We are a start-up offering 3D inspection of ship hulls, quay walls and pipelines, and our launch customers want vehicles this season. We need a small remotely operated underwater vehicle (ROV) that carries a stereo survey camera and the flash lighting for it.

1. We plan 40 vehicles a year. The first ten must reach survey crews within six months.
2. Build cost: up to €45,000 each. Dedicated tooling: up to €15,000 in total.
3. It works in the sea to 300 m, at -5 to 40 °C.
4. Our surface case supplies 300 V DC and one data pair through a 9 mm tether. The vehicle may draw 1,400 W. Survey data has its own 7 mm tether.
5. The pilot controls forward, sideways, vertical and turning motion. At a survey speed of 0.4 m/s the nose stays within 10° of level.
6. The pilot's view reaches from 70° down to 70° up, with at least 3,500 lm of steady light.
7. The survey lenses stand at least 160 mm apart. The flash keeps step with both at 25 pictures a second, and gives usable pictures in cloudy harbour water.
8. The survey camera comes off on deck with hand tools, without opening a sealed housing. Repairing its electronics must not disturb the optical calibration.
9. Ready to dive, it weighs at most 40 kg and fits within 1,300 mm wide, 750 mm long and 700 mm high.
10. It floats up if power fails, stands on deck unaided, and can be lifted from one hook.
11. A pull of 800 N on a tether, in any direction, must not reach its plug.
12. It carries our acoustic beacon, 62 mm across and 131 mm high, upright with a clear view upward. The beacon's base has four M4 threads at 40 by 28 mm.

**Design reasoning**

**What depth, power and survey speed ask**

At 300 m the sea presses with 1,025 × 9.81 × 300 = 3.0 MPa. That sizes every dry housing, and it rules out thin-walled hollow floats.

With the lights spread wide, I estimate a frontal area of 0.19 m². At 0.4 m/s and a drag coefficient of 1, the drag is 0.5 × 1,025 × 0.19 × 0.4² = 16 N. Speed is easy; staying level is harder. The tooling limit matters as much as the unit cost: a few injection moulds would use it up.

**Two tiers instead of one big hull**

One hull for everything would have to span two lenses 180 mm apart and their 70 mm domes, about 250 mm. Against a 126 mm bore, that doubles the radius and, for equal stress, the wall. Each millimetre of length then needs four times the metal. Every repair would also open the survey optics.

So the electronics and pilot camera go into a slim hull under a float, and the stereo camera hangs below in its own housing. Weight low and foam high also keep the vehicle upright.

Lights beside the lenses would illuminate the particles just in front of them. Four flash panels therefore stand on two 16 mm tubes. The lower pair is 533 mm to each side and toes in by 9°; the upper pair is at 297 mm and looks down by 17°. The panels can be set by hand within ±30°.

**Six thrusters within 1,400 W**

Two level and two vertical thrusters would be cheaper, but can't push sideways. Eight would also control pitch, but at 36 V and 5.6 A each they draw 1,613 W. Six draw 1,210 W. That leaves 190 W for about 50 W of converter loss, the lamps and the electronics.

Four level thrusters stand at 35° to the centre line, and two vertical ones amidships. I expect 50 N ahead and 40 N astern from each, to be tested. That is 4 × 50 × cos 35° = 164 N forward, and 4 × 40 × sin 35° = 92 N sideways, where two run astern.

The propeller needs about 0.45 N m at 3,600 rpm. The motor gives that continuously and 0.8 N m at its peak. The shaft power is 170 W, of which a 50 N jet through the 84 mm bore needs 74 W.

The motor runs flooded and drives directly, so there is neither a gearbox nor a shaft seal. Potted windings sit inside a stainless can that turns on polymer bushes. Ahead thrust presses on about 67 mm² of bush flange, or 0.75 MPa. Wear there needs an endurance test.

**A hull with flat sides**

Boring the hull from solid would start with 22 kg of aluminium. An extruded 6061 section, 138 by 134 mm, needs one die and brings flat faces for brackets. Its inner ribs take blind threads, so mounting screws don't pierce the pressure wall. The thinnest wall, 3 mm at the cap seats, carries 3.0 × 67 / 3 = 67 MPa, a quarter of the alloy's yield strength. Each cap has two O-rings squeezed by a fifth.

The converter's 50 W goes through an aluminium saddle and a 32 by 56 mm pad into the hull. Across 1 mm of pad at 5 W/mK that costs about 6 K. Wedge locks press the pad down once the hull is on.

The pilot camera tilts ±80° behind an acrylic dome. Its 14 g at about 22 mm need 0.003 N m, and the servo is rated at 0.1 N m.

**Optics that stay put**

Cameras fixed to the lid would move each time it came off. I put both on one aluminium bar, dowelled to a pad in the middle of the milled housing's front wall. The wall bends under pressure, but a bar held only at its middle doesn't bend with it. Boards and modem sit on the lid.

The lid is 20 mm thick round its connectors. I estimate 136 MPa there at 300 m, to be proved in a pressure test.

**Lift, ballast and the nose-down moment**

Rigid foam of 150 kg/m³ fills the float, with a second block under the hull. Its expected crushing pressure is 5.7 MPa, 1.9 times the load, and every batch needs a pressure test. ASA shells cover the float. They are vacuum-formed, because moulds for pieces this large don't fit the tooling budget. A solid steel cross member of about 2.3 kg is both structure and ballast.

The centre of buoyancy lies an estimated 34 mm above the centre of mass. The greatest righting moment is then 34 × 9.81 × 0.034 = 11 N m. The level thrusters act about 82 mm above the centre of drag, so 16 N makes 1.3 N m and dips the nose 7°. Ten metres of both tethers across the flow add 0.5 × 1,025 × 0.16 × 0.4² = 13 N, 74 mm below the thrusters. Together that is 2.3 N m and 12°. Before release, the float needs more foam and the cross member more steel than the model that follows has, sized by the measured tether drag; both add mass, so the mass, trim and lifting sums must be redone.

**Frame, tow point and lifting**

Two bent saddles under the hull carry two 40 mm tubes, which also hold lamps. Routed HDPE side plates hang from bars beneath them on eight M6 screws. Plastic plates don't corrode and need no dedicated tooling. Steel inserts in the bars take these screws. The plates are clamped under plain washers, so the screws need retightening as the plastic creeps, until their holes get steel sleeves like the keel's.

Each tether hangs in a mesh grip, hooked to a 10 mm stainless arm under the stern, and runs slack to its plug. Straight down is the worst pull. Beside the arm's window, 115 mm from the eye, 800 N gives 92 N m on a section modulus of 612 mm³. That is 150 MPa on average. Each eye stands 9 mm off centre, so the nearer leg bears up to about 190 MPa, against a yield of about 205 MPa.

The handle has two notches for the lifting hook; the front one lies over the centre of mass. At three times the weight, 1 kN bends the 11.5 mm deep section to about 110 MPa.

**Making forty a year**

The camera and light housings are milled or turned; the level thrusters' brackets are laser-cut and bent. Ducts are turned and milled from ABS tube. Propellers and the camera hood are sintered nylon. Only the hull die and the forming tools for the float have to be ready before the first vehicles. Motor windings and magnets, cameras, computers, converter, connectors, glass windows and seals are bought.

**Cables, assembly and service**

The cables of the front and vertical thrusters and upper lamps run along the hull's lower corners and are tied to the saddles and tow arm. Those of the rear thrusters go over the rails to the tow arm. The lower lamps' cables run inside the tubes. Motors, 36 V loads and signals have different plugs, so none fits a socket of another kind.

The tray is wired on the rear cap, and the hull slides over it. After a vacuum test come the saddles, rails and lower foam, then the survey frame, thrusters, float and flash panels. To remove the survey camera, the crew unplugs its cables, frees their ties and takes out the survey frame's eight upper screws. The frame comes away with the camera.

**Check against the brief**

1. Forty a year suits these processes. The six-month date is to be proved from suppliers' lead times.
2. Not costed: quotes have to show €45,000 and €15,000. Formed shells, turned ducts, sintered parts and the single hull die serve the aim.
3. 300 m: to be tested. The worked stresses are below yield, but the survey housing's flat walls must still be worked out, and hull buckling, domes, foam and lid need pressure tests. Running from -5 to 40 °C: to be tested.
4. Power: not shown yet. With all six thrusters at their continuous rating, 1,210 + 50 + 58 for lamps + 36 for the survey camera + about 20 = 1,374 W. The controller has to limit the draw, which must be measured. They can't all run at peak current together. Tethers: met, with grips for 8 to 10 mm and 6 to 8 mm, if the buyer confirms a fifth core, for earth, in the 9 mm one.
5. All four motions: met. Pitch at 0.4 m/s: missed, at an estimated 12° with ten metres of tether in the flow; 7° without, to be tested.
6. View: met. At 70° the line of sight clears the dome's bezel; at the tilt's end of 80° it grazes it. Light: about 4,400 lm from four lamps, to be measured.
7. Lens spacing: met, 180 mm. One trigger line fires both cameras and the flash; 25 a second is to be tested. Pictures in cloudy water: to be tested.
8. Removal: met. Calibration after a lid change: to be tested.
9. Size: met, about 1,160 mm wide, 675 mm long with the tow hooks, and 615 mm high. Mass: met, at an estimated 31 to 34 kg. The load cases use the larger until one is weighed.
10. Floating up: to be tested. The estimated margin is about 1.1 kg in the open sea; water of 1,015 kg/m³ takes 34 × 10 / 1,025 = 0.33 kg, which leaves about 0.8 kg in brackish harbours. A float 10 mm lower would hold 1.2 litres less foam and lift 1.0 kg less, so the vehicle would sink there. The first vehicle's weight in water has to confirm the margin, and trim weights set it in a tank. The model's three weigh 0.27 kg in all, so a larger shortfall needs more foam. Standing: met, about 7° tail down, with the centre of mass then about 190 mm behind the front feet and 90 mm ahead of the rear ones. Lifting: met, at 110 of 276 MPa, with the hook in the front notch; the model still has it in the rear one.
11. Tether pull: the arm bears up to about 190 MPa, a thin margin below yield that needs a pull test and a 12 mm arm: 190 / 1.2² = 132 MPa. The hooks are rated for 120 kg. To be tested is whether both tethers stay slack at their plugs as the grips swing; pulled straight aft, the survey tether needs about 350 mm beyond its last tie and has 320, so that stretch must be longer.
12. Beacon: met, on four M4 screws at 40 by 28 mm, its top 107 mm above the handle.

The main weakness is pitch. About 135 N ahead would turn the vehicle over, and the thrusters can give more. Astern they reach 4 × 40 × cos 35° = 131 N, which is too close. The hull has no sensor for pitch, so the controller has to cap thrust at a fixed 50 N both ways. That tips the vehicle by about 22°, and still exceeds the 16 + 13 = 29 N that survey speed takes with ten metres of both tethers in the flow. Sideways thrust needs a cap too: 92 N on a like arm would heel the vehicle by about 42°. A tank test has to confirm the cap before release. The vertical jets also strike the rails with about half their width, which costs lift; the loss has to be measured, and the thrusters moved outboard if it is too great.

design.py (build123d, millimetres) builds the pieces and their assembly, and ends with product, the parts list, where each made piece names the folder of its shop programs. Its other words: bodies: what moves as one, the first standing still; joins: how the copies of a body hold; joints: a tree, each at 0 in the pose drawn; stops: copies that meet at the end of a range; order: each copy with the way it comes from, and how far; show: about six seconds of the product at work; yearly: how many are made in a year; spec: the ratings, loads, sizes and flows of such a product; drives: what moves each axis; balances: it walks, flies, swims or balances; harnesses: wires and cables with their ends, holds and runs, cut to length. Part 1 of 5:

FILE: design.py
"""Inspection ROV with six thrusters, a tilting pilot camera and a stereo survey skid with four strobe panels."""

from collections import defaultdict
from functools import cache
from math import atan2, cos, degrees, pi, radians, sin, sqrt, tan

from build123d import *


# ---- Fasteners: ISO metric coarse threads, ISO 273 clearances, ISO 4762 heads
PITCH = {2: 0.4, 2.5: 0.45, 3: 0.5, 4: 0.7, 5: 0.8, 6: 1, 8: 1.25, 10: 1.5}
CLEARANCE = {2: 2.4, 2.5: 2.9, 3: 3.4, 4: 4.5, 5: 5.5, 6: 6.6, 8: 9}
COUNTERBORE = {2.5: 4.9, 3: 6.2, 4: 7.8, 5: 9.5, 6: 11}
HEAD_D = {2: 3.8, 2.5: 4.5, 3: 5.5, 4: 7, 5: 8.5, 6: 10}
KEY = {2: 1.5, 2.5: 2, 3: 2.5, 4: 3, 5: 4, 6: 5}
BUTTON = {3: (5.7, 1.65, 2), 4: (7.6, 2.2, 2.5), 5: (9.5, 2.75, 3), 6: (10.5, 3.3, 4)}  # across, high, key
NUT = {3: (5.5, 2.4, 4), 6: (10, 5.2, 7)}  # across flats, high, high with its nylon collar
WASHER = {5: (5.3, 10, 1), 6: (6.4, 12, 1.6)}  # ISO 7089: bore, across, thick
INSERT = {4: (5, 8), 6: (7, 12)}  # across, long
LIMITER, LIMITER_FLOOR, LIMITER_FLANGE_T = {4: (4.3, 6, 9), 5: (5.3, 7, 10)}, 4, 1  # steel sleeves that take a screw's load off plastic: bore, across, flange
DOWEL_D = 4  # ISO 2338 m6, in holes reamed to H7
SINK_D = 6.72  # ISO 10642 M3
SIDES = (1, -1)

# ---- Pressure hull; its sections are seen from the front, about its axis
HULL_Z, HULL_FRONT, HULL_L = 342, -241, 444
HULL_REAR = HULL_FRONT + HULL_L
HULL_HALF_W, HULL_HALF_H, HULL_ROOF, HULL_SHOULDER = 69, 67, 31, 29
HULL_SIDE = [(48, -HULL_HALF_H, 4), (HULL_HALF_W, -47, 4), (HULL_HALF_W, HULL_SHOULDER, 4), (HULL_ROOF, HULL_HALF_H, 4)]
HULL_BORE, SEAT_D, SEAT_L = 126, 128, 20
RIB_W, SIDE_RIB_X, TOP_RIB_Y = 12, 54, 49  # inner ribs that take the blind threads
STEP_RAMP = 4  # the step from seat to bore slopes by 15 degrees
MOUNT_ROWS = (18, -38)  # heights of the M5 threads in the hull's sides
KEEL_X = 39  # the M6 threads in its bottom
CAP_SCREWS = [(s * x, y) for s in SIDES for x, y in ((63.5, 27.5), (49, -49))]
JACKS = [(s * 29, s * 62) for s in SIDES]  # M5 through the rear cap: two screws M5 x 30 push it off its O-rings
CAP_T, SPIGOT_D, SPIGOT_L = 12, SEAT_D - 0.1, 18
CAP_CORD, CAP_GROOVE_D, CAP_GROOVE_W, CAP_GROOVES = 2.5, 124, 3.4, (5.5, 11.5)  # two radial O-rings, squeezed by a fifth
DOME_R, DOME_WALL, DOME_FLANGE_T, DOME_BRIM = 43, 5, 4, 5
BEZEL_T, BEZEL_SCREW_R = 8, 54
FACE_CORD, FACE_GROOVE_W, FACE_GROOVE_H = 2, 2.8, 1.5  # face seals under domes and lid
GUARD_T, GUARD_REACH = 10, 70
GUARD_EYES, GUARD_EYE_D, GUARD_WAIST = [(46, -25), (46, 12)], 20, 12  # the ends of its waisted window
REAR_WALL, REAR_ROOM_D = 14, 116
EARTH_Z, EARTH_WASHER_T = 11, 1.5  # the earth screw inside the rear cap
PORT_R = 45  # a ring of twelve connectors, with 20 mm for fingers between their sleeves and the tether's
PORTS = {name: (s * PORT_R * cos(radians(a)), PORT_R * sin(radians(a))) for s, hand in zip(SIDES, ("left", "right")) for name, a in (
    (f"front {hand}", -75), (f"vertical {hand}", -45), (f"rear {hand}", -15), (f"rail lamp {hand}", 15), (f"pilot lamp {hand}", 45), ("stereo" if s > 0 else "beacon", 75))}
PORTS["tether"] = (0, -8)
DEPTH_PORT, VALVE_Y = (16, 20), 174  # the vent stands free on the hull's lower right chamfer
BULKHEAD_L, BULKHEAD_THREAD, PLUG_L, PENETRATOR_L, PENETRATOR_THREAD = 18, 15, 30, 13, 10
ANODE_Y = 34  # its screw bonds it to the hull through a masked thread

# ---- Electronics tray and pilot camera
TRAY_T, TRAY_W, TRAY_FRONT, TRAY_REAR = 3, 100, -218, HULL_REAR + CAP_T - REAR_WALL
TRAY_EAR_X, TRAY_EAR_L = 61.5, 80
LOCK_X, LOCK_W, LOCK_L, LOCK_HOLES = 55.5, 9.5, 70, [(0, s * 24) for s in SIDES]  # wedge locks on the ears, under the hull's side ribs
TAB_X, TAB_W, TAB_DROP, TAB_SCREW_Z = 21, 18, 23, -16
TRAY_SLOT_Y, TRAY_TIES = -50, [(38, -196), (12, -196), (38, -110), (38, -10)]
TRAY_WINDOWS = [(-118, 36, 70), (92, 64, 84)]  # middle, across, long
BOARD_T, STANDOFF_L, STANDOFF_D = 1.6, 8, 4.2
BOARD_LIFT = STANDOFF_L - TRAY_T / 2
DRIVE_SIZE, DRIVE_AT, DRIVE_HOLES = (46, 190), (25, 55), [(s * 18.5, y) for s in SIDES for y in (-90, -14, 90)]
DRIVE_CHANNELS_Y = (-40, 12, 64)
BUS_VOLTS, THRUSTER_AMPS, FLASH_DUTY = 36, 5.6, 0.03
CONTROL_SIZE, CONTROL_Y, CONTROL_HOLES = (92, 116), 86, [(s * 41, y) for s in SIDES for y in (-53, 38)]
MODEM_SIZE, MODEM_Y, MODEM_HOLES = (44, 50), -8, [(-17, -19), (17, 19)]
COMPUTER_SIZE, COMPUTER_Y, COMPUTER_HOLES = (56, 85), -106, [(s * 24.5, t * 29) for s in SIDES for t in SIDES]  # Raspberry Pi holes, 58 x 49
COMPASS_SIZE, COMPASS_YZ, COMPASS_HOLES, COMPASS_TIES = (26, 26), (-224, 35), [(-9.5, -9.5), (9.5, 9.5)], [(-38, y) for y in (-10, -110, -158)]
MAST_X, MAST_SCREWS_Y = (-28, -20), (-208, -182)
MAST_SIDE = [(-213, TRAY_T / 2), (-177, TRAY_T / 2), (-177, 12, 3), (-198, 12, 6), (-211, 49, 3), (-238, 49, 3), (-238, 36, 3), (-213, 12, 6)]
CONVERTER_SIZE, CONVERTER_Y, CONVERTER_HOLES = (61, 117, 13), -140, [(s * 25.4, t * 53.35) for s in SIDES for t in SIDES]  # full brick, holes 50.8 x 106.7
POWER_SIZE, POWER_Y, POWER_SCREWS = (96, 146), -131, [(s * 42, 66) for s in SIDES]
POWER_HOLES = [*POWER_SCREWS, *((x, CONVERTER_Y - POWER_Y + y) for x, y in CONVERTER_HOLES)]
CONVERTER_PINS = [((s * 17.8, y), hole) for (_, y), hole in zip(POWER_HOLES[:-3:-1], (2.3, 4.85)) for s in SIDES]  # place and hole of the brick's power pins: in, then out
SPREADER_W, SPREADER_T, SPREADER_SCREWS = 60, 5, [(0, -20), (0, 20)]
HEAT_SADDLE_W, HEAT_SADDLE_L, HEAT_SADDLE_WAIST, HEAT_PAD_T = 36, 56, 16, 1
HEAT_SADDLE_TOP = -BOARD_LIFT - BOARD_T - CONVERTER_SIZE[2] - SPREADER_T
TILT_Y, TILT_RANGE = HULL_FRONT - CAP_T, 80
SERVO_TAB_X, SERVO_HOLES, HORN_X, HORN_SCREW_R = 4, (-8.5, 19.5), 14, 4
MOUNT_SIDE_X, MOUNT_SCREWS_Y = -19, (43, 57)
CRADLE_T, CRADLE_BOSS, CRADLE_REACH, PILOT_W, PILOT_HOLES = 3, 3.5, 13, 28, [(-10.5, 10.5), (10.5, -10.5)]

# ---- Thruster: z points out of the inlet, x toward the duct's foot, the cable leaves along y
VECTOR_ANGLE = 35
FRONT_INLET, REAR_INLET, VERTICAL_INLET = (142, -242, HULL_Z), (165, 177, HULL_Z), (144, 4, 406)
DUCT_D, DUCT_BORE, DUCT_L, DUCT_EXIT_D = 102, 84, 77, 89
RIM_L, RIM_BORE, RIM_SPIGOT_D, BASE_L = 6, 86, 92, 20
ARM_T, ARM_H, ARM_SCREW_Z, ARM_SCREW_R = 6, 13, -13, 50.6
PAD_X, PAD_BOLTS, PAD_BOLT_Y, PAD_W, PAD_ENDS, PAD_BLEND = 53, (-28, -43), 10, 32, (-21.5, -49.5), 6  # the foot has four M4 inserts in blind holes
HUB_D, NOSE_L, NOSE_SCREW_R, NOSE_SEAT = 42, 32, 14, 4
LEAD_R, LEAD_SLANT, LEAD_W, JACKET_END = 11, 16, 6.6, 5  # the cable is potted in a channel that passes the shaft and points along the lowest arm
GROMMET_BORE, GROMMET_D, GROMMET_COLLAR_D, GROMMET_NECK_L, GROMMET_COLLARS = 5.5, 10, 13, 8.5, (2, 4)  # it grips the cable in the duct's wall, just behind the rim
LEAD_Z, GROMMET_SQUEEZE = -RIM_L - GROMMET_D / 2, 0.3  # the rim's notch presses it into the duct's
LEAD_FLOOR, LEAD_ARM_R = LEAD_Z - LEAD_W / 2, 40  # the lowest arm lies between the cable and the blades
LEAD_WELL_Y, LEAD_WELL_D = -5, 9  # its cores go down to the winding here
TUBE_D, TUBE_END = 12, -47  # bearing tube
BUSH_D, BUSH_PRESS, BUSH_L, BUSH_FLANGE_D, BUSH_FLANGE_T = 7, 0.04, 8, 11, 1
STATOR_D, STATOR_TOP, STATOR_L, END_TURN, TEETH = 28, -23, 20, 3, 9
MAGNET_BORE, MAGNET_D = 29, 36
CAN_D, CAN_TOP, CAN_END = 38, -22, -56
CAN_FLOOR = TUBE_END - BUSH_FLANGE_T - 0.1
SHAFT_D, SHAFT_SEAT_D, SHAFT_TOP, SHAFT_END = 4.96, 6, 8, -89
SHAFT_PRESS, SHAFT_TAIL_D, SHAFT_THREAD, SHAFT_RELIEF = 0.015, 8, 7, 1.6
SHAFT_KNURL = 3  # so much of the pressed seat is knurled, and bites into the can; the rest centres it
COLLAR_Z, COLLAR_L = BUSH_FLANGE_T + 0.2, 6
NECK_D, NECK_Z = 4.4, [COLLAR_Z + COLLAR_L / 2 + s * 1.75 for s in SIDES]  # the collar's screw stands in this groove, so that reverse thrust can't pull the shaft out
PEG_R, PEG_HOLE = 11, 5.2  # the propeller's two driving pegs
PROP_D, PROP_PITCH, PROP_Z, PROP_END, BLADES = 82, 80, -42, -84, 3
BLADE_ROWS = [(17, 24, 3.6), (26, 27, 3), (34, 27, 2.4), (42, 22, 1.8)]  # radius, chord, thickness
BRACKET_T, BRACKET_R, BRACKET_Z = 5, 7.5, (-46, 26)
FRONT_BRACKET_Y, REAR_BRACKET_Y, VERTICAL_SCREW_Y = -86, 96, 58
VERTICAL_MOUNT_T, VERTICAL_REACH = VERTICAL_INLET[0] - PAD_X - HULL_HALF_W, VERTICAL_SCREW_Y + 9
BRIDGE_W, BRIDGE_Z, BRIDGE_HOLE_D, BRIDGE_RELIEF = 6, -10, 7, (12, 2.5)  # a cable tie goes round the vertical mount's edge, through a hole and a relief in its back

# ---- Lamps: z along the beam, from the bezel's face
LAMP_D, LAMP_BEZEL_D, LAMP_BEZEL_T, LAMP_MOUTH, LAMP_SCREW_R = 40, 42, 8, 23, 17.4
LAMP_SHOULDER, LAMP_END, LAMP_SPIGOT_D = -32, -44, 35.6
WINDOW_PLAY = 0.05  # a bezel seats on its body, and the O-ring holds the ground glass against it
LAMP_LOCK_Z = (LAMP_SHOULDER + LAMP_END) / 2
LAMP_WINDOW_D, LAMP_WINDOW_T, LAMP_BOARD_D, LAMP_FLOOR = 29, 5, 21, -14
SMALL_CORD, SMALL_GROOVE_W, SMALL_GROOVE_H, LAMP_RING = 1.5, 2.2, 1.1, 24
PILOT_LAMP = (87, -242, 394)

# ---- Saddles and rails
RAIL_X, RAIL_Z, RAIL_D, RAIL_WALL, RAIL_FRONT, RAIL_REAR = 130, 227, 40, 2, -218, 220
RAIL_PLUG_L, RAIL_LOCK, RAIL_SPACER_D, RAIL_SPACER_L, RAIL_VENTS = 6, 6, 10, 50, [(s * 9.5, 9) for s in SIDES]
RAIL_CABLE_Z, RAIL_CABLE_D, RAIL_CABLE_SLOT = -9, 4.9, 4.2  # the lamp's cable clips into the rail plug from the side
RAIL_BOLT_OFFSET = 5.5  # the spacers stand inboard of the rail's axis, and leave a way of 18.5 for the lamp's moulded plug of 17
RAIL_BOLT_X = RAIL_X - RAIL_BOLT_OFFSET
SADDLE_T, SADDLE_W, SADDLE_Y, SADDLE_KNEE, SADDLE_ANGLE, SADDLE_TIP = 4, 100, (-148, 110), 72, 30, 142
SADDLE_TOP = HULL_Z - HULL_HALF_H
RAIL_BOLT_Y, RAIL_BOLT_HOLE, KEEL_SCREW_Y = 22, 7, 35
TIE_SLOTS, TIE_SLOT, TIE_Y = (14, 26), (12, 4), 25  # down the slope from the knee; a bridge for a cable tie lies between them
TETHER_D, SURVEY_TETHER_D = 9, 7
TOW_T, TOW_PAD_T, TOW_SCREWS_Y, TOW_EYE_Y, TOW_EYE_X, TOW_EYE_D = 10, 2, (170, 193), 335, 9, 8
TOW_SIDE = [(47, 162, 5), (47, 215, 20), (19, 300, 40), (19, TOW_EYE_Y + 10, 5)]
TOW_WINDOW = [(27, 220, 7), (12, 276, 7)]  # the looms' ties pass through it
TOW_HOOK = (5, 12.5, 12.5, 30)  # wire, radius of the upper and the lower bow, height between their centres
GRIP_WIRE, GRIP_EYE_R, GRIP_LEAD, GRIP_OFFSET, GRIP_L, GRIP_WALL, GRIP_COLLAR = 2.5, 7, 40, 14, 110, 0.8, 8

# ---- Float
FLOAT_SIDE = [(160, -228, 30), (186, -150, 45), (186, -92, 27), (82, -48, 45), (82, 66, 55), (186, 66, 27), (186, 245, 32)]  # x, y, corner radius
SHELL_T, SEAM_Z, FLANGE_W = 2, 419, 10
COVER_DRAFT, COVER_EDGE_R, CROWN_Z, CROWN_FLAT, CROWN_FRONT_R, CROWN_REAR_R = 18, 9, 474, (70, 174), 1650, 85
TUB_DRAFT, TUB_EDGE_R, CHANNEL_EDGE_R, TUB_Z = 35, 8, 5, 395
CHEEKS, CHEEK_W, CHEEK_Z = ((-117, 64), (115, 56)), 226, 380  # middle and length of the two lobes that hug the hull
SCALLOP_R, SCALLOP_END, SCALLOP_EDGE_R = 21.5, -178, 3
HULL_TOP = HULL_Z + HULL_HALF_H
BUMPER_T, BUMPER_W, BUMPER_SCREW_OFFSET = 6, 12.3, 5.5
BUMPER_SCREWS_NEAR = [(0, -240), (0, 255), *((s * x, y) for s in SIDES for x, y in (
    (56, -240), (118, -240), (180, -195), (195, -135), (135, -62), (140, 58), (195, 105), (195, 160), (195, 215), (125, 255), (62, 255)))]
VENT_AT, VENT_SIZE = (62, 156), (52, 18)
FLOAT_SCREWS_Y, TUB_VENT_X = (-185, -60, 45, 170), 78
SLEEVE_D, SLEEVE_L, SLEEVE_FLANGE_D, SLEEVE_FLANGE_T = 12, 17, 28, 3
WELL_SIDE, WELL_Z, WELL_DRAFT, WELL_EDGE_R = [(18, -146, 10), (25, -70, 60), (25, 50, 60), (15, 116, 10)], 449, 30, 5  # the floor of the well under the handle
CORE_GAP, CORE_SINK = 2.2, 2.5  # the core stands this far inside the shells' drafted walls, and under the crown
CORE_EDGE_R = COVER_EDGE_R - SHELL_T  # its top edge is as round as the cover's inside
CORE_TERRACES = [(17, WELL_Z + 10), (9, WELL_Z - 2.5)]  # room for the well: how much wider than its floor, and from which height on
POST_Y, POST_D, HANDLE_Z, HANDLE_W, HANDLE_SEAT = (-120, 100), 20, 475, 24, 489
HANDLE_TOP, HANDLE_UNDER, HANDLE_EDGE_R = 508, 494, 3
HANDLE_SIDE = [(-135, HANDLE_Z), (-135, 490, 10), (-60, HANDLE_TOP, 150), (75, HANDLE_TOP, 80), (115, 498, 12), (115, HANDLE_Z), (85, HANDLE_Z),
               (83, 491, 7), (60, HANDLE_UNDER, 60), (-55, HANDLE_UNDER, 100), (-101, 485, 7), (-103, HANDLE_Z)]
EYE_SEATS_Y, EYE_SEAT_R, EYE_SEAT_DEPTH = (10, -35), 6.5, 2.5  # notches for the lifting hook; the front one lies over the centre of mass with the skid on
EYE_HOOK, EYE_Z, HOOK_TIP = (10, 11, 21, 58), 508.8, 9
ARM_W, ARM_SCREWS = 36, [(-130, 481), (-109, 481)]
ARM_SIDE = [(-210, 457, 7), (-185, 457, 20), (-140, 469, 20), (-98, 471, 4), (-98, 489, 4), (-140, 489, 60), (-210, 481, 7)]
BEACON_AT, BEACON_D, BEACON_L, BEACON_FLOOR, BEACON_HOLES = (-56, 156), 62, 131, 10, [(s * 20, t * 14) for s in SIDES for t in SIDES]
BEACON_CABLE_WAY, BEACON_ROOT_L, BEACON_SOCKET_D = 18, 30, BEACON_D + 2
BEACON_SOCKET_Z = CROWN_Z - SHELL_T - BEACON_ROOT_L - 5

# ---- Skid
PLATE_X, PLATE_T = 147, 10
BOOM_D, BOOM_WALL, LOWER_BOOM, UPPER_BOOM = 16, 3, (-196, 20), (-196, 469)
BOOM_SEAT_D = BOOM_D + 0.25  # drawn and anodised tube slides through it
SPLIT = 0.4  # half the gap between a side plate and its boom cap; the inserts' heads fill it
BOOM_PIN_D, BOOM_PIN_L = 3, 32  # ISO 8752 spring pins through the lower boom key it to both side plates and caps
BOOM_INSERT_D, BOOM_INSERT_L, BOOM_INSERT_HEAD_D = 6, 8, 8  # steel inserts M4 in the side plate's edge
PLATE_SIDE = [(-202, 208, 5), (180, 208, 5), (91, 33, 10), (-160, 33, 8), (-170, 26, 6), (-170, LOWER_BOOM[1] + SPLIT), (-222, LOWER_BOOM[1] + SPLIT),
              (-222, 62, 5), (-125, 64, 5), (-125, 179, 5), (-202, 179, 5)]
PLATE_WINDOWS = [[(-93, 179), (20, 179), (-24, 64), (-93, 64)], [(55, 179), (141, 179), (79, 64), (12, 64)]]
PLATE_BOLTS_Y, SPARE_HOLE = [-184 + 113 * k for k in range(4)], (5, 42)
BOOM_CAP_EAR, BOOM_CAP_SCREW = 10, 20
BOOM_CAP_SIDE = [(2.5, -20, 3), (13, -SPLIT - BOOM_CAP_EAR, 4), (26, -SPLIT - BOOM_CAP_EAR, 1.5), (26, -SPLIT)]
BAR_W, BAR_Z, BAR_ENDS, PLATE_BOLT_Z = 2 * (PLATE_X - RAIL_X), (185, 210), (-222, 178), 197
BAR_WASHER, BAR_PRESS = (6.4, 18, 1.6), 0.1  # ISO 7093
SPACER_FOOT = RAIL_Z + RAIL_D / 2 - RAIL_SPACER_L
FOAM_W, FOAM_ENDS, FOAM_TOP = 212, (-246, 160), SADDLE_TOP - SADDLE_T
FOAM_STEPS, FOAM_BOTTOM = [(-200, 202), (-148, 184)], 179  # ahead of each y its underside lies at that z
FOAM_TAIL_Y, FOAM_TAIL_Z, FOAM_NOTCH_X = 8, 245, 86  # its tail lies between the rails
FOAM_SCREWS = [(s * KEEL_X, y) for s in SIDES for y in (-75, -15)]
CRADLE_BAR_Y, CRADLE_BAR_T, CRADLE_BAR_Z, LOW_BOLT_Z = -117, 20, (33, 63), 53
CROSS_Y, CROSS_W, CROSS_Z, CROSS_BOLTS = 69, 50, (43, 63), 11
KEEL_T, KEEL_MOUNT_Y, KEEL_TAIL_W, KEEL_BOLT_X, KEEL_BOLT_Y = 10, -99, 50, 14, 56
BALLAST_SIZE, BALLAST_X, BALLAST_PITCH, BALLAST_COUNTS = (114, CROSS_W, 2), 86, 80, (2, 1)

# ---- Stereo camera: z forward from the housing's face
STEREO_Y, STEREO_Z, STEREO_W, STEREO_H, STEREO_L = -180, 110, 292, 134, 88
STEREO_WALL, STEREO_FACE_T, LID_T, LID_PILOT = 13, 13, 12, 3
LID_FIELD_R, LID_FIELD_T = 50, 5  # a raised field makes the lid 20 thick round its ports: 136 MPa there at 30 bar
LID_INSIDE, LID_OUTSIDE = -STEREO_L + LID_PILOT, -STEREO_L - LID_T - LID_FIELD_T
LOBE_R, LOBE_Z = 61, (-20, -74)  # the round ends bear the pressure as arches, and are undercut to a thinner wall
LID_SCREW_R, LID_SEAL_R = 62.5, 57
STEREO_HALF = (STEREO_W - STEREO_H) / 2
LID_SCREWS = [(s * x, t * y) for s in SIDES for t in SIDES for x, y in (
    (27, LID_SCREW_R), (STEREO_HALF, LID_SCREW_R), (STEREO_HALF + LID_SCREW_R * cos(radians(30)), LID_SCREW_R * sin(radians(30))))]
LENS_X, PORT_DOME_R, PORT_RING_D, PORT_RING_T, PORT_SCREW_R = 90, 35, 98, 7, 44.5
STEREO_MOUNT_X = 36
HOOD_W, HOOD_H, HOOD_FRONT, HOOD_BACK, HOOD_MOUTH, HOOD_THROAT = 316, 144, 40, -29, 100, 74
HOOD_WALL, HOOD_FOAM = 3, (72, 100, 35)
HOOD_SCREW_Y, HOOD_HOLE_D = 58, 4
HOOD_SCREWS = [(s * 26, t * HOOD_SCREW_Y) for s in SIDES for t in SIDES]
LID_PORTS = {name: (s * 19, t * 34) for t, row in ((1, ("upper left", "upper right")), (0, ("data", "power")), (-1, ("lower left", "lower right"))) for s, name in zip(SIDES, row)}
LID_VALVE, LID_ANODE = (64, 36), (-105, 0)
STEREO_BAR_SIZE, STEREO_BAR_T, STEREO_PAD, STEREO_PAD_Z = (226, 44, 6), 6, (76, 24, 6), -19  # the cameras' bar lies on one pad in the middle of the housing's face
STEREO_BAR_SCREWS, STEREO_BAR_DOWELS, BAR_DOWEL_L = [(s * 12, 0) for s in SIDES], [(s * 28, 0) for s in SIDES], 12
PILLAR_L, PILLAR_STUD, PILLARS = 50, 6, [(x, -y) for x, y in MODEM_HOLES]  # the modem stands over the ports' leads
SURVEY_W, SURVEY_L, SURVEY_LENS_D, SURVEY_HOLES = 40, 22, 30, [(-15.5, 15.5), (15.5, -15.5)]
LID_BOARD_X, LID_BOARD_SIZE, LID_BOARD_HOLES, SPACER_L = 79, (74, 66), [(s * 32, t * 28) for s in SIDES for t in SIDES], 4

# ---- Strobe panels: z along the beam, x outboard
PANEL_W, PANEL_H, PANEL_L, PANEL_R, PANEL_BEZEL_T = 92, 60, 44, 5, 12
PANEL_MOUTH, PANEL_WINDOW, PANEL_SEAL, PANEL_ROOM = (76, 44, 7), (82, 50, 11), (77, 45, 8), (72, 40, 5.5)  # across, high, corner radius
PANEL_WINDOW_T, PANEL_FLOOR, PANEL_POCKET, PANEL_GLAND_Z = 10, -22, -40, -31  # the toughened glass bears 28 MPa at 30 bar, a fifth of its strength
PANEL_SCREWS = [(s * 41, t * 25) for s in SIDES for t in SIDES]
EMITTERS = [(17 * (k - 1.5), s * 10) for s in SIDES for k in range(4)]
PANEL_MOUTH_BEVEL = 1.2
REFLECTOR_SCREW_X, REFLECTOR_T, REFLECTOR_GAP = 17, 6.9, 0.3
CUP_THROAT, CUP_CORNER, CUP_ANGLE = 8.2, 1, 30  # each cup comes down round its emitter's dome, and its walls lean outward
REFLECTOR_RELIEFS, RELIEF_W, RELIEF_DEPTH = [(-28, 13), (0, 26), (28, 13)], 8.4, 1.6  # room for the driver's parts between the rows: middle and length of each
PANEL_POCKETS, PANEL_POCKET_H, PANEL_LEADS_X = [(-28.5, 15), (0, 26), (28.5, 15)], 37, -25  # middle and width of each
PANEL_MOUNT_Z, PANEL_MOUNT_PITCH = -36, 32
PANEL_ANODE_D, PANEL_ANODE_T = 20, 4  # on its back
CLAMP_ENDS, CLAMP_W, CLAMP_H, CLAMP_FOOT_T, CLAMP_SCREWS = (-44, -8), 28, 25, 4, (-37, -15)
LOWER_PANEL_X, UPPER_PANEL_X, TOE_IN, UPPER_DIP, AIM_RANGE = 533, 297, 9, 17, 30
GUIDE_W, GUIDE_RUN, GUIDE_DEPTH = 4, 6.9, 4.5  # a slot across the boom takes the outer screw's point: a loosened panel neither drops off nor winds up its cable


# ======================================================================== Modelling helpers
UP, DOWN, FORE, AFT = (0, 0, 1), (0, 0, -1), (0, -1, 0), (0, 1, 0)
HANG = (Align.CENTER, Align.CENTER, Align.MAX)
STAND = (Align.CENTER, Align.CENTER, Align.MIN)


def frame(origin, z=UP, x=None):
    """A place whose z axis points the given way."""
    x = x or ((0, 1, 0) if abs(z[0]) > 0.99 else (1, 0, 0))
    return Location(Plane(origin, x_dir=x, z_dir=z))


def spots(points, z=0, way=UP):
    """Places at (x, y) points of one level."""
    return [frame((x, y, z), way) for x, y in points]


def circle_of(radius, count, first=90):
    return [(radius * cos(radians(first + 360 * k / count)), radius * sin(radians(first + 360 * k / count))) for k in range(count)]


def both_sides(side):
    """A closed outline from its right-hand half."""
    return [*side, *((-x, *rest) for x, *rest in reversed(side))]


def outline(points, plane=Plane.XY):
    """A sketch through corners (u, v) or (u, v, radius)."""
    with BuildSketch() as sketch:
        Polygon(*(p[:2] for p in points), align=None)
        for u, v, radius in (p for p in points if len(p) == 3):
            fillet(sketch.vertices().sort_by_distance((u, v, 0))[0], radius)
    return plane * sketch.sketch


def half_section(points):
    """The sketch of a turned piece, through (radius, z) corners."""
    return outline(points, Plane.XZ)


def strip(points, thickness, radius):
    """The corners of a bent strip's edge: points run along its middle, and radius is that inside each bend."""
    path = [Vector(*p) for p in points]
    ways = [(b - a).normalized() for a, b in zip(path, path[1:])]
    sides = {1: [], -1: []}
    for p, before, after in zip(path, [ways[0], *ways], [*ways, ways[-1]]):
        across = Vector(0, 0, 1).cross(before + after) / (1 + before.dot(after)) * thickness / 2
        turn = before.cross(after).Z
        for s, corners in sides.items():
            q = p + across * s
            corners.append((q.X, q.Y) if abs(turn) < 1e-6 else (q.X, q.Y, radius if turn * s > 0 else radius + thickness))
    return sides[-1] + sides[1][::-1]


def bore(places, diameter, depth):
    """Plain holes, down from each place."""
    with Locations(*places):
        Cylinder(diameter / 2, depth, align=HANG, mode=Mode.SUBTRACT)


def tap(places, size, grip):
    """Blind threads for screws that go in by grip: the thread runs 1.5 pitches further, and the core hole 2 more."""
    bore(places, size, grip + 1.5 * PITCH[size])
    bore(places, size - PITCH[size], grip + 3.5 * PITCH[size])


def screw_hole(places, size, depth, sunk=0):
    """Clearance holes down from the faces that the heads bear on, with counterbores that rise from there."""
    bore(places, CLEARANCE[size], depth)
    if sunk:
        bore([p * Pos(0, 0, sunk) for p in places], COUNTERBORE[size], sunk)


def limiter_seat(places, size, sunk):
    """Stepped holes for flanged sleeves; the screws' heads bear at the places."""
    _, across, flange = LIMITER[size]
    bore(places, across + 0.1, LIMITER_FLANGE_T + LIMITER_FLOOR)
    bore([p * Pos(0, 0, sunk) for p in places], flange + 0.5, sunk + LIMITER_FLANGE_T)


def countersink(places, depth):
    """Holes for countersunk M3 screws whose heads end at the places."""
    bore(places, CLEARANCE[3], depth)
    with Locations(*(p * Pos(0, 0, 1) for p in places)):
        Cone(0, SINK_D / 2 + 1, SINK_D / 2 + 1, align=HANG, mode=Mode.SUBTRACT)


def groove(middle, z, width, depth):
    """A face groove for an O-ring, along the edge of the sketch middle."""
    face = middle.faces()[0]
    band = Face(face.outer_wire().offset_2d(width / 2), [face.outer_wire().offset_2d(-width / 2)])
    extrude(band.moved(Pos(0, 0, z)), amount=abs(depth), dir=(0, 0, depth), mode=Mode.SUBTRACT)


def disc(diameter, x=0):
    with BuildSketch() as sketch, Locations((x, 0)):
        Circle(diameter / 2)
    return sketch.sketch


def oblong(width, height, radius, z=0):
    with BuildSketch(Plane.XY.offset(z)) as sketch:
        RectangleRounded(width, height, radius)
    return sketch.sketch


def stadium(radius, z=0):
    """The stereo housing's oval at that end radius."""
    with BuildSketch(Plane.XY.offset(z)) as sketch:
        SlotCenterToCenter(2 * STEREO_HALF, 2 * radius)
    return sketch.sketch


def block(x, y, z, mode=Mode.ADD):
    """A box between the given pairs of coordinates."""
    with Locations((sum(x) / 2, sum(y) / 2, sum(z) / 2)):
        Box(abs(x[1] - x[0]), abs(y[1] - y[0]), abs(z[1] - z[0]), mode=mode)


def hexagon(across_flats, z):
    with BuildSketch(Plane.XY.offset(z)) as sketch:
        RegularPolygon(across_flats / 2, 6, major_radius=False)
    return sketch.sketch


# ======================================================================== Pressure hull
SIDE_SCREWS_Y = (FRONT_BRACKET_Y, REAR_BRACKET_Y, *(VERTICAL_INLET[1] + s * VERTICAL_SCREW_Y for s in SIDES))
LAMP_BRACKET_Y = PILOT_LAMP[1] - LAMP_LOCK_Z
KEEL_SCREWS = [(s * KEEL_X, y + t * KEEL_SCREW_Y) for y in SADDLE_Y for s in SIDES for t in SIDES]
TOW_SCREWS = [(s * KEEL_X, y) for s in SIDES for y in TOW_SCREWS_Y]
BILGE = [Vector(-x, y, HULL_FRONT - VALVE_Y) for x, y, _ in HULL_SIDE[:2]]
VALVE_AT = frame((BILGE[0] + BILGE[1]) / 2, tuple(Vector(UP).cross(BILGE[1] - BILGE[0]).normalized()), UP)


def hull_profile():
    """The extruded section, with three ribs inside."""
    with BuildSketch() as room:
        Circle(HULL_BORE / 2)
        with Locations(*((s * (SIDE_RIB_X + 10), MOUNT_ROWS[0]) for s in SIDES)):
            Rectangle(20, RIB_W, mode=Mode.SUBTRACT)
        with Locations((0, TOP_RIB_Y + 10)):
            Rectangle(RIB_W, 20, mode=Mode.SUBTRACT)
        fillet([v for v in room.vertices() if abs(v.Y) > 1], 1)
    return outline(both_sides(HULL_SIDE)) - room.sketch


def make_hull():
    """Along z, from its front end at 0. Every thread but the valve's is blind."""
    with BuildPart() as hull:
        extrude(hull_profile(), amount=HULL_L, dir=DOWN)
        ends = [frame((0, 0, 0)), frame((0, 0, -HULL_L), DOWN)]
        bore(ends, SEAT_D, SEAT_L)
        with Locations(*(end * Pos(0, 0, -SEAT_L) for end in ends)):
            Cone(HULL_BORE / 2 - 0.1, SEAT_D / 2, STEP_RAMP, align=HANG, mode=Mode.SUBTRACT)
        with Locations(*ends):  # lead-in for the O-rings
            Cone(SEAT_D / 2, SEAT_D / 2 + 0.7, 2, align=HANG, mode=Mode.SUBTRACT)
        tap(spots(CAP_SCREWS) + spots(CAP_SCREWS, -HULL_L, DOWN), 5, 10)
        tap([frame((s * HULL_HALF_W, row, HULL_FRONT - y), (s, 0, 0)) for s in SIDES for row in MOUNT_ROWS for y in SIDE_SCREWS_Y], 5, 7)
        tap([frame((s * HULL_HALF_W, MOUNT_ROWS[0], HULL_FRONT - LAMP_BRACKET_Y), (s, 0, 0)) for s in SIDES], 5, 7)
        for row, size, grip in ((FLOAT_SCREWS_Y, 5, 8), (POST_Y, 6, 10)):
            tap([frame((0, HULL_HALF_H, HULL_FRONT - y), (0, 1, 0)) for y in row], size, grip)
        tap([frame((x, -HULL_HALF_H, HULL_FRONT - y), (0, -1, 0)) for x, y in [*KEEL_SCREWS, *TOW_SCREWS, (-KEEL_X, ANODE_Y)]], 6, 8)
        tap([frame((x, -HULL_HALF_H, HULL_FRONT - y), (0, -1, 0)) for x, y in FOAM_SCREWS], 5, 10)
        bore([VALVE_AT], 10, 2 * BULKHEAD_THREAD)  # M10
    return hull.part


def spigot(room_d):
    """A cap's spigot below z = 0, with its two grooves and its lead-in."""
    r, root = SPIGOT_D / 2, CAP_GROOVE_D / 2
    grooves = [(radius, -z + s * CAP_GROOVE_W / 2) for z in CAP_GROOVES for radius, s in ((r, 1), (root, 1), (root, -1), (r, -1))]
    return half_section([(room_d / 2, 0), (r, 0), *grooves, (r, 2 - SPIGOT_L), (r - 0.7, -SPIGOT_L), (room_d / 2, -SPIGOT_L)])


def make_front_cap():
    with BuildPart() as cap:
        extrude(outline(both_sides(HULL_SIDE)), amount=CAP_T, dir=UP)
        revolve(spigot(REAR_ROOM_D), Axis.Z)
        bore([frame((0, 0, CAP_T))], 2 * (DOME_R - DOME_WALL), CAP_T)
        groove(disc(2 * DOME_R), CAP_T, FACE_GROOVE_W, -FACE_GROOVE_H)
        tap(spots(circle_of(BEZEL_SCREW_R, 6), CAP_T), 4, 6)
        tap([frame((s * HULL_HALF_W, row, CAP_T / 2), (s, 0, 0)) for s in SIDES for row in MOUNT_ROWS], 4, 6)
        screw_hole(spots(CAP_SCREWS, CAP_T), 5, CAP_T)
    return cap.part


def make_rear_cap():
    with BuildPart() as cap:
        extrude(outline(both_sides(HULL_SIDE)), amount=CAP_T, dir=UP)
        revolve(spigot(REAR_ROOM_D), Axis.Z)
        Cylinder(REAR_ROOM_D / 2, REAR_WALL - CAP_T, align=HANG)
        bore(spots([*PORTS.values(), DEPTH_PORT], CAP_T), 10, REAR_WALL)  # M10 ports
        bore(spots(JACKS, CAP_T), 5, CAP_T)  # M5
        tap(spots([(0, EARTH_Z), *((s * TAB_X, TAB_SCREW_Z) for s in SIDES)], CAP_T - REAR_WALL, DOWN), 4, 7)
        screw_hole(spots(CAP_SCREWS, CAP_T), 5, CAP_T)
    return cap.part


def dome(radius):
    with BuildPart() as glass:
        with BuildSketch(Plane.XZ):
            Circle(radius)
            Rectangle(2 * (radius + DOME_BRIM), 2 * DOME_FLANGE_T)
            Circle(radius - DOME_WALL, mode=Mode.SUBTRACT)
            Rectangle(2 * radius, 2 * radius, align=Align.MIN, mode=Mode.INTERSECT)
        revolve(axis=Axis.Z)
    return glass.part


def make_pilot_dome():
    return dome(DOME_R)


def make_dome_bezel():
    with BuildPart() as bezel:
        extrude(outline(both_sides(HULL_SIDE)), amount=BEZEL_T, dir=UP)
        bore([frame((0, 0, BEZEL_T))], 2 * DOME_R + 1, BEZEL_T)
        bore([frame((0, 0, 0), DOWN)], 2 * (DOME_R + DOME_BRIM) + 0.6, DOME_FLANGE_T)
        screw_hole(spots(circle_of(BEZEL_SCREW_R, 6), 4), 4, 4, sunk=BEZEL_T - 4)
        screw_hole(spots(CAP_SCREWS, BEZEL_T), 5, BEZEL_T)
    return bezel.part


def make_dome_guard():
    """Lies flat: x forward from the hull's front end, y up from its axis."""
    with BuildPart() as guard:
        extrude(outline([(0, -50, 3), (GUARD_REACH - 6, -50, 22), (GUARD_REACH + 2, -5, 60), (GUARD_REACH - 3, HULL_SHOULDER, 8), (0, HULL_SHOULDER, 3)]), amount=GUARD_T, dir=UP)
        with BuildSketch() as window:
            with Locations(*GUARD_EYES):
                Circle(GUARD_EYE_D / 2)
            SlotCenterPoint((Vector(GUARD_EYES[0]) + GUARD_EYES[1]) / 2, GUARD_EYES[0], GUARD_WAIST)
            fillet([v for v in window.vertices() if abs(abs(v.X - GUARD_EYES[0][0]) - GUARD_WAIST / 2) < 0.01], 6)
        extrude(amount=GUARD_T, mode=Mode.SUBTRACT)
        screw_hole(spots([(CAP_T / 2, row) for row in MOUNT_ROWS], GUARD_T), 4, GUARD_T)
    return guard.part


# ======================================================================== Tray, boards and pilot camera
TRAY_STANDOFFS = {  # (thread, way): places on the tray
    (3, 1): [(x, CONTROL_Y + y) for x, y in CONTROL_HOLES] + [(x, MODEM_Y + y) for x, y in MODEM_HOLES],
    (2.5, 1): [(x, COMPUTER_Y + y) for x, y in COMPUTER_HOLES],
    (3, -1): [(s * DRIVE_AT[0] + x, DRIVE_AT[1] + y) for s in SIDES for x, y in DRIVE_HOLES] + [(x, POWER_Y + y) for x, y in POWER_HOLES]}
LOCK_SCREWS = [(s * LOCK_X, CONVERTER_Y + y) for s in SIDES for _, y in LOCK_HOLES]
MOUNT_SCREW_X = (MOUNT_SIDE_X + SERVO_TAB_X) / 2
MAST_SCREWS = [(sum(MAST_X) / 2, y) for y in MAST_SCREWS_Y]
COMPASS_SEAT = frame((MAST_X[1], *COMPASS_YZ), (1, 0, 0), DOWN)


def make_tray():
    """About the hull's axis; two tabs hang it on the rear cap, and two ears carry the wedge locks."""
    tab_y, edge_y = TRAY_REAR - TRAY_T / 2, TRAY_REAR - 20
    near, far = (CONVERTER_Y + s * TRAY_EAR_L / 2 for s in (-1, 1))
    ear = [(TRAY_W / 2, near - 20, 5), (TRAY_EAR_X, near, 5), (TRAY_EAR_X, far, 5), (TRAY_W / 2, far + 20, 5)]
    with BuildPart() as tray:
        extrude(outline(both_sides([(TRAY_W / 2, TRAY_FRONT, 15), *ear, (TRAY_W / 2, edge_y, 4)])), amount=TRAY_T / 2, both=True)
        for s in SIDES:
            tab = outline(strip([(edge_y, 0), (tab_y, 0), (tab_y, -TAB_DROP)], TRAY_T, TRAY_T), Plane.YZ.offset(s * TAB_X))
            extrude(tab, amount=TAB_W / 2, both=True)
        with BuildSketch(), Locations((0, TRAY_SLOT_Y), (0, edge_y - 16)):  # ways for the wires
            SlotOverall(40, 16)
        for y, *size in TRAY_WINDOWS:
            with BuildSketch(), Locations((0, y)):
                RectangleRounded(*size, 10)
        with BuildSketch(), Locations(*TRAY_TIES, *COMPASS_TIES), GridLocations(8, 0, 2, 1):  # bridges for cable ties
            SlotOverall(8, 3.5, rotation=90)
        extrude(amount=TRAY_T, both=True, mode=Mode.SUBTRACT)
        bore(spots(sum(TRAY_STANDOFFS.values(), []), TRAY_T / 2), STANDOFF_D, TRAY_T)
        screw_hole(spots(LOCK_SCREWS + MAST_SCREWS + [(MOUNT_SCREW_X, TILT_Y + y) for y in MOUNT_SCREWS_Y], TRAY_T / 2), 3, TRAY_T)
        screw_hole([frame((s * TAB_X, TRAY_REAR, TAB_SCREW_Z), AFT) for s in SIDES], 4, TRAY_T)
    return tray.part


def make_heat_spreader():
    """Lies under the converter's base plate, at z = 0."""
    with BuildPart() as spreader:
        Box(SPREADER_W, CONVERTER_SIZE[1], SPREADER_T, align=HANG)
        screw_hole(spots(CONVERTER_HOLES), 3, SPREADER_T)
        countersink(spots(SPREADER_SCREWS, -0.2), SPREADER_T)
    return spreader.part


def make_heat_saddle():
    """Carries the converter's 50 W of heat, and the tray's front end, down to the pad on the hull's bore. Along z, about the hull's axis."""
    foot, hollow = HULL_BORE / 2 - HEAT_PAD_T, 11
    with BuildPart() as saddle:
        with BuildSketch() as section:
            Circle(foot)
            with Locations((0, HEAT_SADDLE_TOP)):
                Rectangle(HEAT_SADDLE_W, HULL_BORE, align=(Align.CENTER, Align.MAX), mode=Mode.INTERSECT)
            fillet(section.vertices(), 2)
            with Locations(*((s * (HEAT_SADDLE_WAIST / 2 + hollow), (HEAT_SADDLE_TOP - foot) / 2 + 1) for s in SIDES)):
                Circle(hollow, mode=Mode.SUBTRACT)
        extrude(amount=HEAT_SADDLE_L / 2, both=True)
        tap([frame((x, HEAT_SADDLE_TOP, y), (0, 1, 0)) for x, y in SPREADER_SCREWS], 3, 11.5)
    return saddle.part


def board(size, holes, radius=3):
    with BuildPart() as bare:
        extrude(oblong(*size, radius), amount=BOARD_T)
        bore(spots(holes, BOARD_T), 3.2, BOARD_T)
    return bare.part


def make_power_board():
    with BuildPart() as bare:
        add(board(POWER_SIZE, POWER_HOLES))
        for place, hole in CONVERTER_PINS:
            bore(spots([place], BOARD_T), hole, BOARD_T)
    return bare.part


def make_drive_board():
    return board(DRIVE_SIZE, DRIVE_HOLES)


def make_control_board():
    return board(CONTROL_SIZE, CONTROL_HOLES)


def make_compass_mast():
    """About the hull's axis. It holds the compass high in the bow, clear of the fields of the converter and its tracks."""
    with BuildPart() as mast:
        extrude(outline(MAST_SIDE, Plane.YZ.offset(MAST_X[0])), amount=MAST_X[1] - MAST_X[0], dir=(1, 0, 0))
        bore(spots(MAST_SCREWS, TRAY_T / 2, DOWN) + [COMPASS_SEAT * p for p in spots(COMPASS_HOLES)], 4, 8)  # for M3 inserts
    return mast.part


def make_servo_mount():
    """About the tilt axis, which is x."""
    with BuildPart() as mount:
        with BuildSketch(Plane.YZ.offset(MOUNT_SIDE_X)):
            Circle(12)
            Rectangle(24, 16, mode=Mode.INTERSECT)
            Polygon((0, -8), (30, -8), (33, TRAY_T / 2), (64, TRAY_T / 2), (64, 9), (30, 9), (24, 8), (0, 8), align=None)
        extrude(amount=SERVO_TAB_X - MOUNT_SIDE_X)
        block((-14.3, SERVO_TAB_X), (-6.3, 17.3), (-6.3, 6.3), Mode.SUBTRACT)
        bore([frame((SERVO_TAB_X, y, 0), (1, 0, 0)) for y in SERVO_HOLES], 1.7, 10)
        bore([frame((MOUNT_SIDE_X, 0, 0), (-1, 0, 0))], 4.3, 5)
        bore(spots([(MOUNT_SCREW_X, y) for y in MOUNT_SCREWS_Y], TRAY_T / 2, DOWN), 4, 8)  # for M3 inserts
    return mount.part


def make_camera_cradle():
    """About the tilt axis: one cheek is screwed to the servo's horn, the other runs on a pin."""
    idle = MOUNT_SIDE_X - 0.5
    with BuildPart() as cradle:
        for x in (idle - CRADLE_T, HORN_X):
            with BuildSketch(Plane.YZ.offset(x)):
                Circle(8.5)
                Polygon((0, 8.5), (-CRADLE_REACH, 12), (-CRADLE_REACH, -12), (0, -8.5), align=None)
            extrude(amount=CRADLE_T)
        block((idle - CRADLE_T, HORN_X + CRADLE_T), (-CRADLE_REACH - CRADLE_T, -CRADLE_REACH), (-PILOT_W / 2, PILOT_W / 2))
        bore([frame((idle, 0, 0), (1, 0, 0))], 4.4, CRADLE_T)
        screw_hole([frame((HORN_X + CRADLE_T, 0, s * HORN_SCREW_R), (1, 0, 0)) for s in SIDES], 2, CRADLE_T)
        bosses = [frame((x, CRADLE_BOSS - CRADLE_REACH, z), AFT) for x, z in PILOT_HOLES]
        with Locations(*bosses):
            Cylinder(2.2, CRADLE_BOSS, align=HANG)
        bore(bosses, 1.7, CRADLE_BOSS + CRADLE_T)
    return cradle.part


# ======================================================================== Thruster
ARM_PLACES = [frame((ARM_SCREW_R * x, ARM_SCREW_R * y, ARM_SCREW_Z), (x, y, 0)) for x, y in ((1, 0), (-1, 0), (0, -1))]
GROMMET_AT = frame((0, DUCT_D / 2, LEAD_Z), (0, 1, 0))
PAD_PLACES = [frame((PAD_X, s * PAD_BOLT_Y, z), (1, 0, 0)) for s in SIDES for z in PAD_BOLTS]
LEAD_AT = Rot(0, 0, LEAD_SLANT) * Pos(LEAD_R, 0, 0)
NOSE_SCREWS = circle_of(NOSE_SCREW_R, 2)


def nozzle():
    r, inner, seat = DUCT_D / 2, DUCT_BORE / 2, RIM_SPIGOT_D / 2 + 0.15
    with BuildPart() as duct:
        with BuildSketch(Plane.XZ):
            with BuildLine():
                Polyline((DUCT_EXIT_D / 2, -DUCT_L), (inner + 0.5, -DUCT_L), (inner, -60), (inner, -BASE_L), (seat, -BASE_L), (seat, -RIM_L), (r, -RIM_L), (r, -BASE_L))
                TangentArc((r, -BASE_L), (DUCT_EXIT_D / 2, -DUCT_L), tangent=(0, -1))
            make_face()
        revolve(axis=Axis.Z)
    return duct.part


def motor_turn(s):
    """How motor and rim stand in the duct of side s, so that the cable leaves downward, or forward from a vertical thruster."""
    return Rot(0, 0, 90 - 90 * s)


def grommet_notch(place, toward):
    """A round-ended notch through the wall for the cable's grommet, open toward 1 (the inlet) or -1."""
    with BuildSketch(Plane(place * Pos(0, 0, 1))) as notch, Locations((0, -toward * BASE_L / 2)):
        SlotCenterToCenter(BASE_L, GROMMET_D, rotation=90)
    extrude(notch.sketch, amount=-2 * GROMMET_NECK_L, mode=Mode.SUBTRACT)


def duct_of(s):
    with BuildPart() as duct:
        block((0, PAD_X), (-PAD_W / 2, PAD_W / 2), PAD_ENDS)
        Cylinder(DUCT_BORE / 2 + 1, DUCT_L, align=HANG, mode=Mode.SUBTRACT)
        add(nozzle())
        fillet([e for e in duct.edges() if abs(abs(e.center().Y) - PAD_W / 2) < 0.01 and e.geom_type != GeomType.LINE], PAD_BLEND)
        bore(PAD_PLACES, INSERT[4][0], INSERT[4][1] + 1)
        countersink([motor_turn(s) * p for p in ARM_PLACES], 6)
        grommet_notch(motor_turn(s) * GROMMET_AT, 1)
    return duct.part


def make_duct():
    return duct_of(1)


def make_right_duct():
    return duct_of(-1)


def make_duct_rim():
    r, inner, seat = DUCT_D / 2, RIM_BORE / 2, RIM_SPIGOT_D / 2
    end = 0.5 - BASE_L
    with BuildPart() as rim:
        revolve(half_section([(r, 0, 1.5), (r, -RIM_L), (seat, -RIM_L), (seat, end + 0.5), (seat - 0.5, end), (inner, end), (inner, -5, 4), (r - 3, 0, 2)]), Axis.Z)
        bore(ARM_PLACES, CLEARANCE[3], 10)
        grommet_notch(Pos(0, 0, -GROMMET_SQUEEZE) * GROMMET_AT, -1)
    return rim.part

def make_motor_base():
    """Hub, bearing tube and four arms in one."""
    with BuildPart() as base:
        with BuildSketch(Plane.XY.offset(-BASE_L)) as arms:
            Rectangle(RIM_BORE, ARM_T)
            Rectangle(ARM_T, RIM_BORE)
            Circle(HUB_D / 2)
            fillet([v for v in arms.vertices() if abs(Vector(v.X, v.Y).length - HUB_D / 2) < 0.1], 4.5)
            Circle(RIM_BORE / 2 - 0.05, mode=Mode.INTERSECT)
        extrude(amount=ARM_H)
        block((-HUB_D / 2, HUB_D / 2), (HUB_D / 3, RIM_BORE), (LEAD_FLOOR, 0), Mode.SUBTRACT)
        block((-ARM_T, ARM_T), (LEAD_ARM_R, RIM_BORE), (-BASE_L, 0), Mode.SUBTRACT)
        revolve(half_section([(0, 0), (HUB_D / 2, 0), (HUB_D / 2, -BASE_L), (TUBE_D / 2, -BASE_L), (TUBE_D / 2, TUBE_END + 0.5), (TUBE_D / 2 - 0.5, TUBE_END), (0, TUBE_END)]), Axis.Z)
        bore(spots([(0, 0)]), BUSH_D, -TUBE_END)
        with BuildSketch(Plane(LEAD_AT)), Locations((0, LEAD_WELL_Y)):
            Rectangle(LEAD_W, HUB_D, align=(Align.CENTER, Align.MIN))
        extrude(amount=LEAD_FLOOR, mode=Mode.SUBTRACT)
        bore([LEAD_AT * Pos(0, LEAD_WELL_Y, 0)], LEAD_WELL_D, BASE_L)
        tap(spots(NOSE_SCREWS), 3, 6)
        tap(ARM_PLACES, 3, 16)
    return base.part


def make_nose_cone():
    with BuildPart() as nose:
        with BuildSketch(Plane.XZ):
            with BuildLine():
                Polyline((0, NOSE_L), (0, 0), (HUB_D / 2, 0))
                TangentArc((HUB_D / 2, 0), (0, NOSE_L), tangent=(-0.2, 1))
            make_face()
        revolve(axis=Axis.Z)
        bore(spots([(0, 0)], 0, DOWN), 14, SHAFT_TOP + 2)  # room for the collar
        screw_hole(spots(NOSE_SCREWS, NOSE_SEAT), 3, NOSE_SEAT, sunk=NOSE_L)
    return nose.part


def make_rotor_can():
    """Of the shaft's steel; the magnets bring their own back iron, sealed in with them."""
    r, inner, hole = CAN_D / 2, MAGNET_D / 2 + 0.05, SHAFT_SEAT_D / 2
    ledge = STATOR_TOP - STATOR_L
    with BuildPart() as can:
        revolve(half_section([(inner + 0.3, CAN_TOP), (r, CAN_TOP), (r, CAN_END + 0.5), (r - 0.5, CAN_END), (hole, CAN_END), (hole, CAN_FLOOR),
                              (inner - 1, CAN_FLOOR), (inner - 1, ledge), (inner, ledge), (inner, CAN_TOP - 0.5)]), Axis.Z)
        bore(spots(circle_of(PEG_R, 4), CAN_FLOOR), PEG_HOLE, CAN_FLOOR - CAN_END)  # two take the pegs, two pass the cooling water
    return can.part


def make_rotor_shaft():
    r, seat = SHAFT_D / 2, SHAFT_SEAT_D / 2 + SHAFT_PRESS
    tail, relief = SHAFT_TAIL_D / 2, SHAFT_END + SHAFT_THREAD
    with BuildPart() as shaft:
        revolve(half_section([(0, SHAFT_TOP), (r - 0.4, SHAFT_TOP), (r, SHAFT_TOP - 0.4), (r, NECK_Z[0]), (NECK_D / 2, NECK_Z[0]), (NECK_D / 2, NECK_Z[1]), (r, NECK_Z[1]),
                              (r, CAN_FLOOR), (seat, CAN_FLOOR - 1), (seat, CAN_END), (tail, CAN_END), (tail, relief + SHAFT_RELIEF),
                              (1.9, relief + SHAFT_RELIEF), (1.9, relief), (2.5, relief), (2.5, SHAFT_END + 0.5), (2, SHAFT_END), (0, SHAFT_END)]), Axis.Z)
    return shaft.part


def propeller(hand):
    """Three blades of constant pitch on a hub that slips over the rotor; hand is 1 for a right-hand screw."""
    with BuildPart() as blade:
        for radius, chord, thickness in BLADE_ROWS:
            with BuildSketch(Plane.YZ.offset(radius)), Locations((0, PROP_Z)):
                Ellipse(chord / 2, thickness / 2, rotation=hand * degrees(atan2(PROP_PITCH, 2 * pi * radius)))
        loft()
        Cylinder(PROP_D / 2, DUCT_L, align=HANG, rotation=(0, 0, 180), mode=Mode.INTERSECT)
    with BuildPart() as prop:
        revolve(half_section([(0, CAN_TOP), (HUB_D / 2, CAN_TOP), (HUB_D / 2, CAN_END - 8, 22), (7, PROP_END), (0, PROP_END)]), Axis.Z)
        with PolarLocations(0, BLADES, 60):
            add(blade.part)
        bore(spots([(0, 0)], CAN_TOP), CAN_D + 0.5, CAN_TOP - CAN_END)
        bore(spots([(0, 0)], CAN_END), SHAFT_TAIL_D + 0.4, CAN_END - PROP_END - 3)
        screw_hole(spots([(0, 0)], PROP_END, DOWN), 5, 3)
        with Locations(*spots(circle_of(PEG_R, 2), CAN_END)):
            Cylinder(PEG_HOLE / 2 - 0.3, 6, align=STAND)
        bore(spots(circle_of(PEG_R, 2, 0), CAN_END), 3.4, CAN_END - PROP_END)  # outlets of the cooling water
    return prop.part


def make_right_hand_propeller():
    return propeller(1)


def make_left_hand_propeller():
    return propeller(-1)


def thruster_place(kind, s):
    """Inlet of a thruster on side s."""
    a, b = sin(radians(VECTOR_ANGLE)), cos(radians(VECTOR_ANGLE))
    (x, y, z), axis, pad = {"front": (FRONT_INLET, (-s * a, -b, 0), (-s * b, a, 0)), "rear": (REAR_INLET, (s * a, -b, 0), (-s * b, -a, 0)),
                            "vertical": (VERTICAL_INLET, UP, (-s, 0, 0))}[kind]
    return frame((s * x, y, z), axis, pad)


def bracket_path(kind):
    """The middle line of a level thruster's bracket from above: on the duct's foot, across to the hull, along the hull."""
    place, x = thruster_place(kind, 1), HULL_HALF_W + BRACKET_T / 2
    tip, knee, end_y = (PAD_BOLTS[0] + 9, PAD_BOLTS[1] - 29, FRONT_BRACKET_Y + 12) if kind == "front" else (PAD_BOLTS[1] - 12, PAD_BOLTS[0] + 23, REAR_BRACKET_Y - 12)
    tip, knee = ((place * Pos(PAD_X + BRACKET_T / 2, 0, z)).position for z in (tip, knee))
    across = place.x_axis.direction
    return [(tip.X, tip.Y), (knee.X, knee.Y), (x, knee.Y + (x - knee.X) * across.Y / across.X), (x, end_y)]


def bracket(kind, screw_y):
    with BuildPart() as sheet:
        extrude(outline(strip(bracket_path(kind), BRACKET_T, BRACKET_R), Plane.XY.offset(BRACKET_Z[0])), amount=BRACKET_Z[1] - BRACKET_Z[0], dir=UP)
        for z in (0, sum(BRACKET_Z)):  # a third row of holes serves the other side, where the bracket lies upside down
            screw_hole([Pos(0, 0, z - HULL_Z) * thruster_place(kind, 1) * p * Pos(0, 0, BRACKET_T) for p in PAD_PLACES], 4, BRACKET_T)
        screw_hole([frame((HULL_HALF_W + BRACKET_T, screw_y, row), (1, 0, 0)) for row in MOUNT_ROWS], 5, BRACKET_T)
    return sheet.part


def make_front_bracket():
    return bracket("front", FRONT_BRACKET_Y)


def make_rear_bracket():
    return bracket("rear", REAR_BRACKET_Y)


def make_vertical_mount():
    """Lies on the hull's side: x along the hull, y up from its axis."""
    thick, reach, top = VERTICAL_MOUNT_T, VERTICAL_REACH, VERTICAL_INLET[2] - HULL_Z
    with BuildPart() as mount:
        extrude(outline(both_sides([(22, -4, 10), (reach - 20, BRACKET_Z[0], 3), (reach, BRACKET_Z[0], 4), (reach, BRACKET_Z[1], 6), (14, top + PAD_BOLTS[0] + 9, 10)])), amount=thick, dir=UP)
        limiter_seat(spots([(s * VERTICAL_SCREW_Y, row) for s in SIDES for row in MOUNT_ROWS], BRACKET_T), 5, thick)
        limiter_seat(spots([(s * PAD_BOLT_Y, top + z) for s in SIDES for z in PAD_BOLTS], thick - BRACKET_T, DOWN), 4, thick)
        run = BRIDGE_W + BRIDGE_HOLE_D / 2
        bore(spots([(s * (reach - run), BRIDGE_Z) for s in SIDES], thick), BRIDGE_HOLE_D, thick)
        with BuildSketch(), Locations(*((s * reach, BRIDGE_Z) for s in SIDES)):
            SlotCenterToCenter(2 * run, BRIDGE_RELIEF[0])
        extrude(amount=BRIDGE_RELIEF[1], mode=Mode.SUBTRACT)
    return mount.part
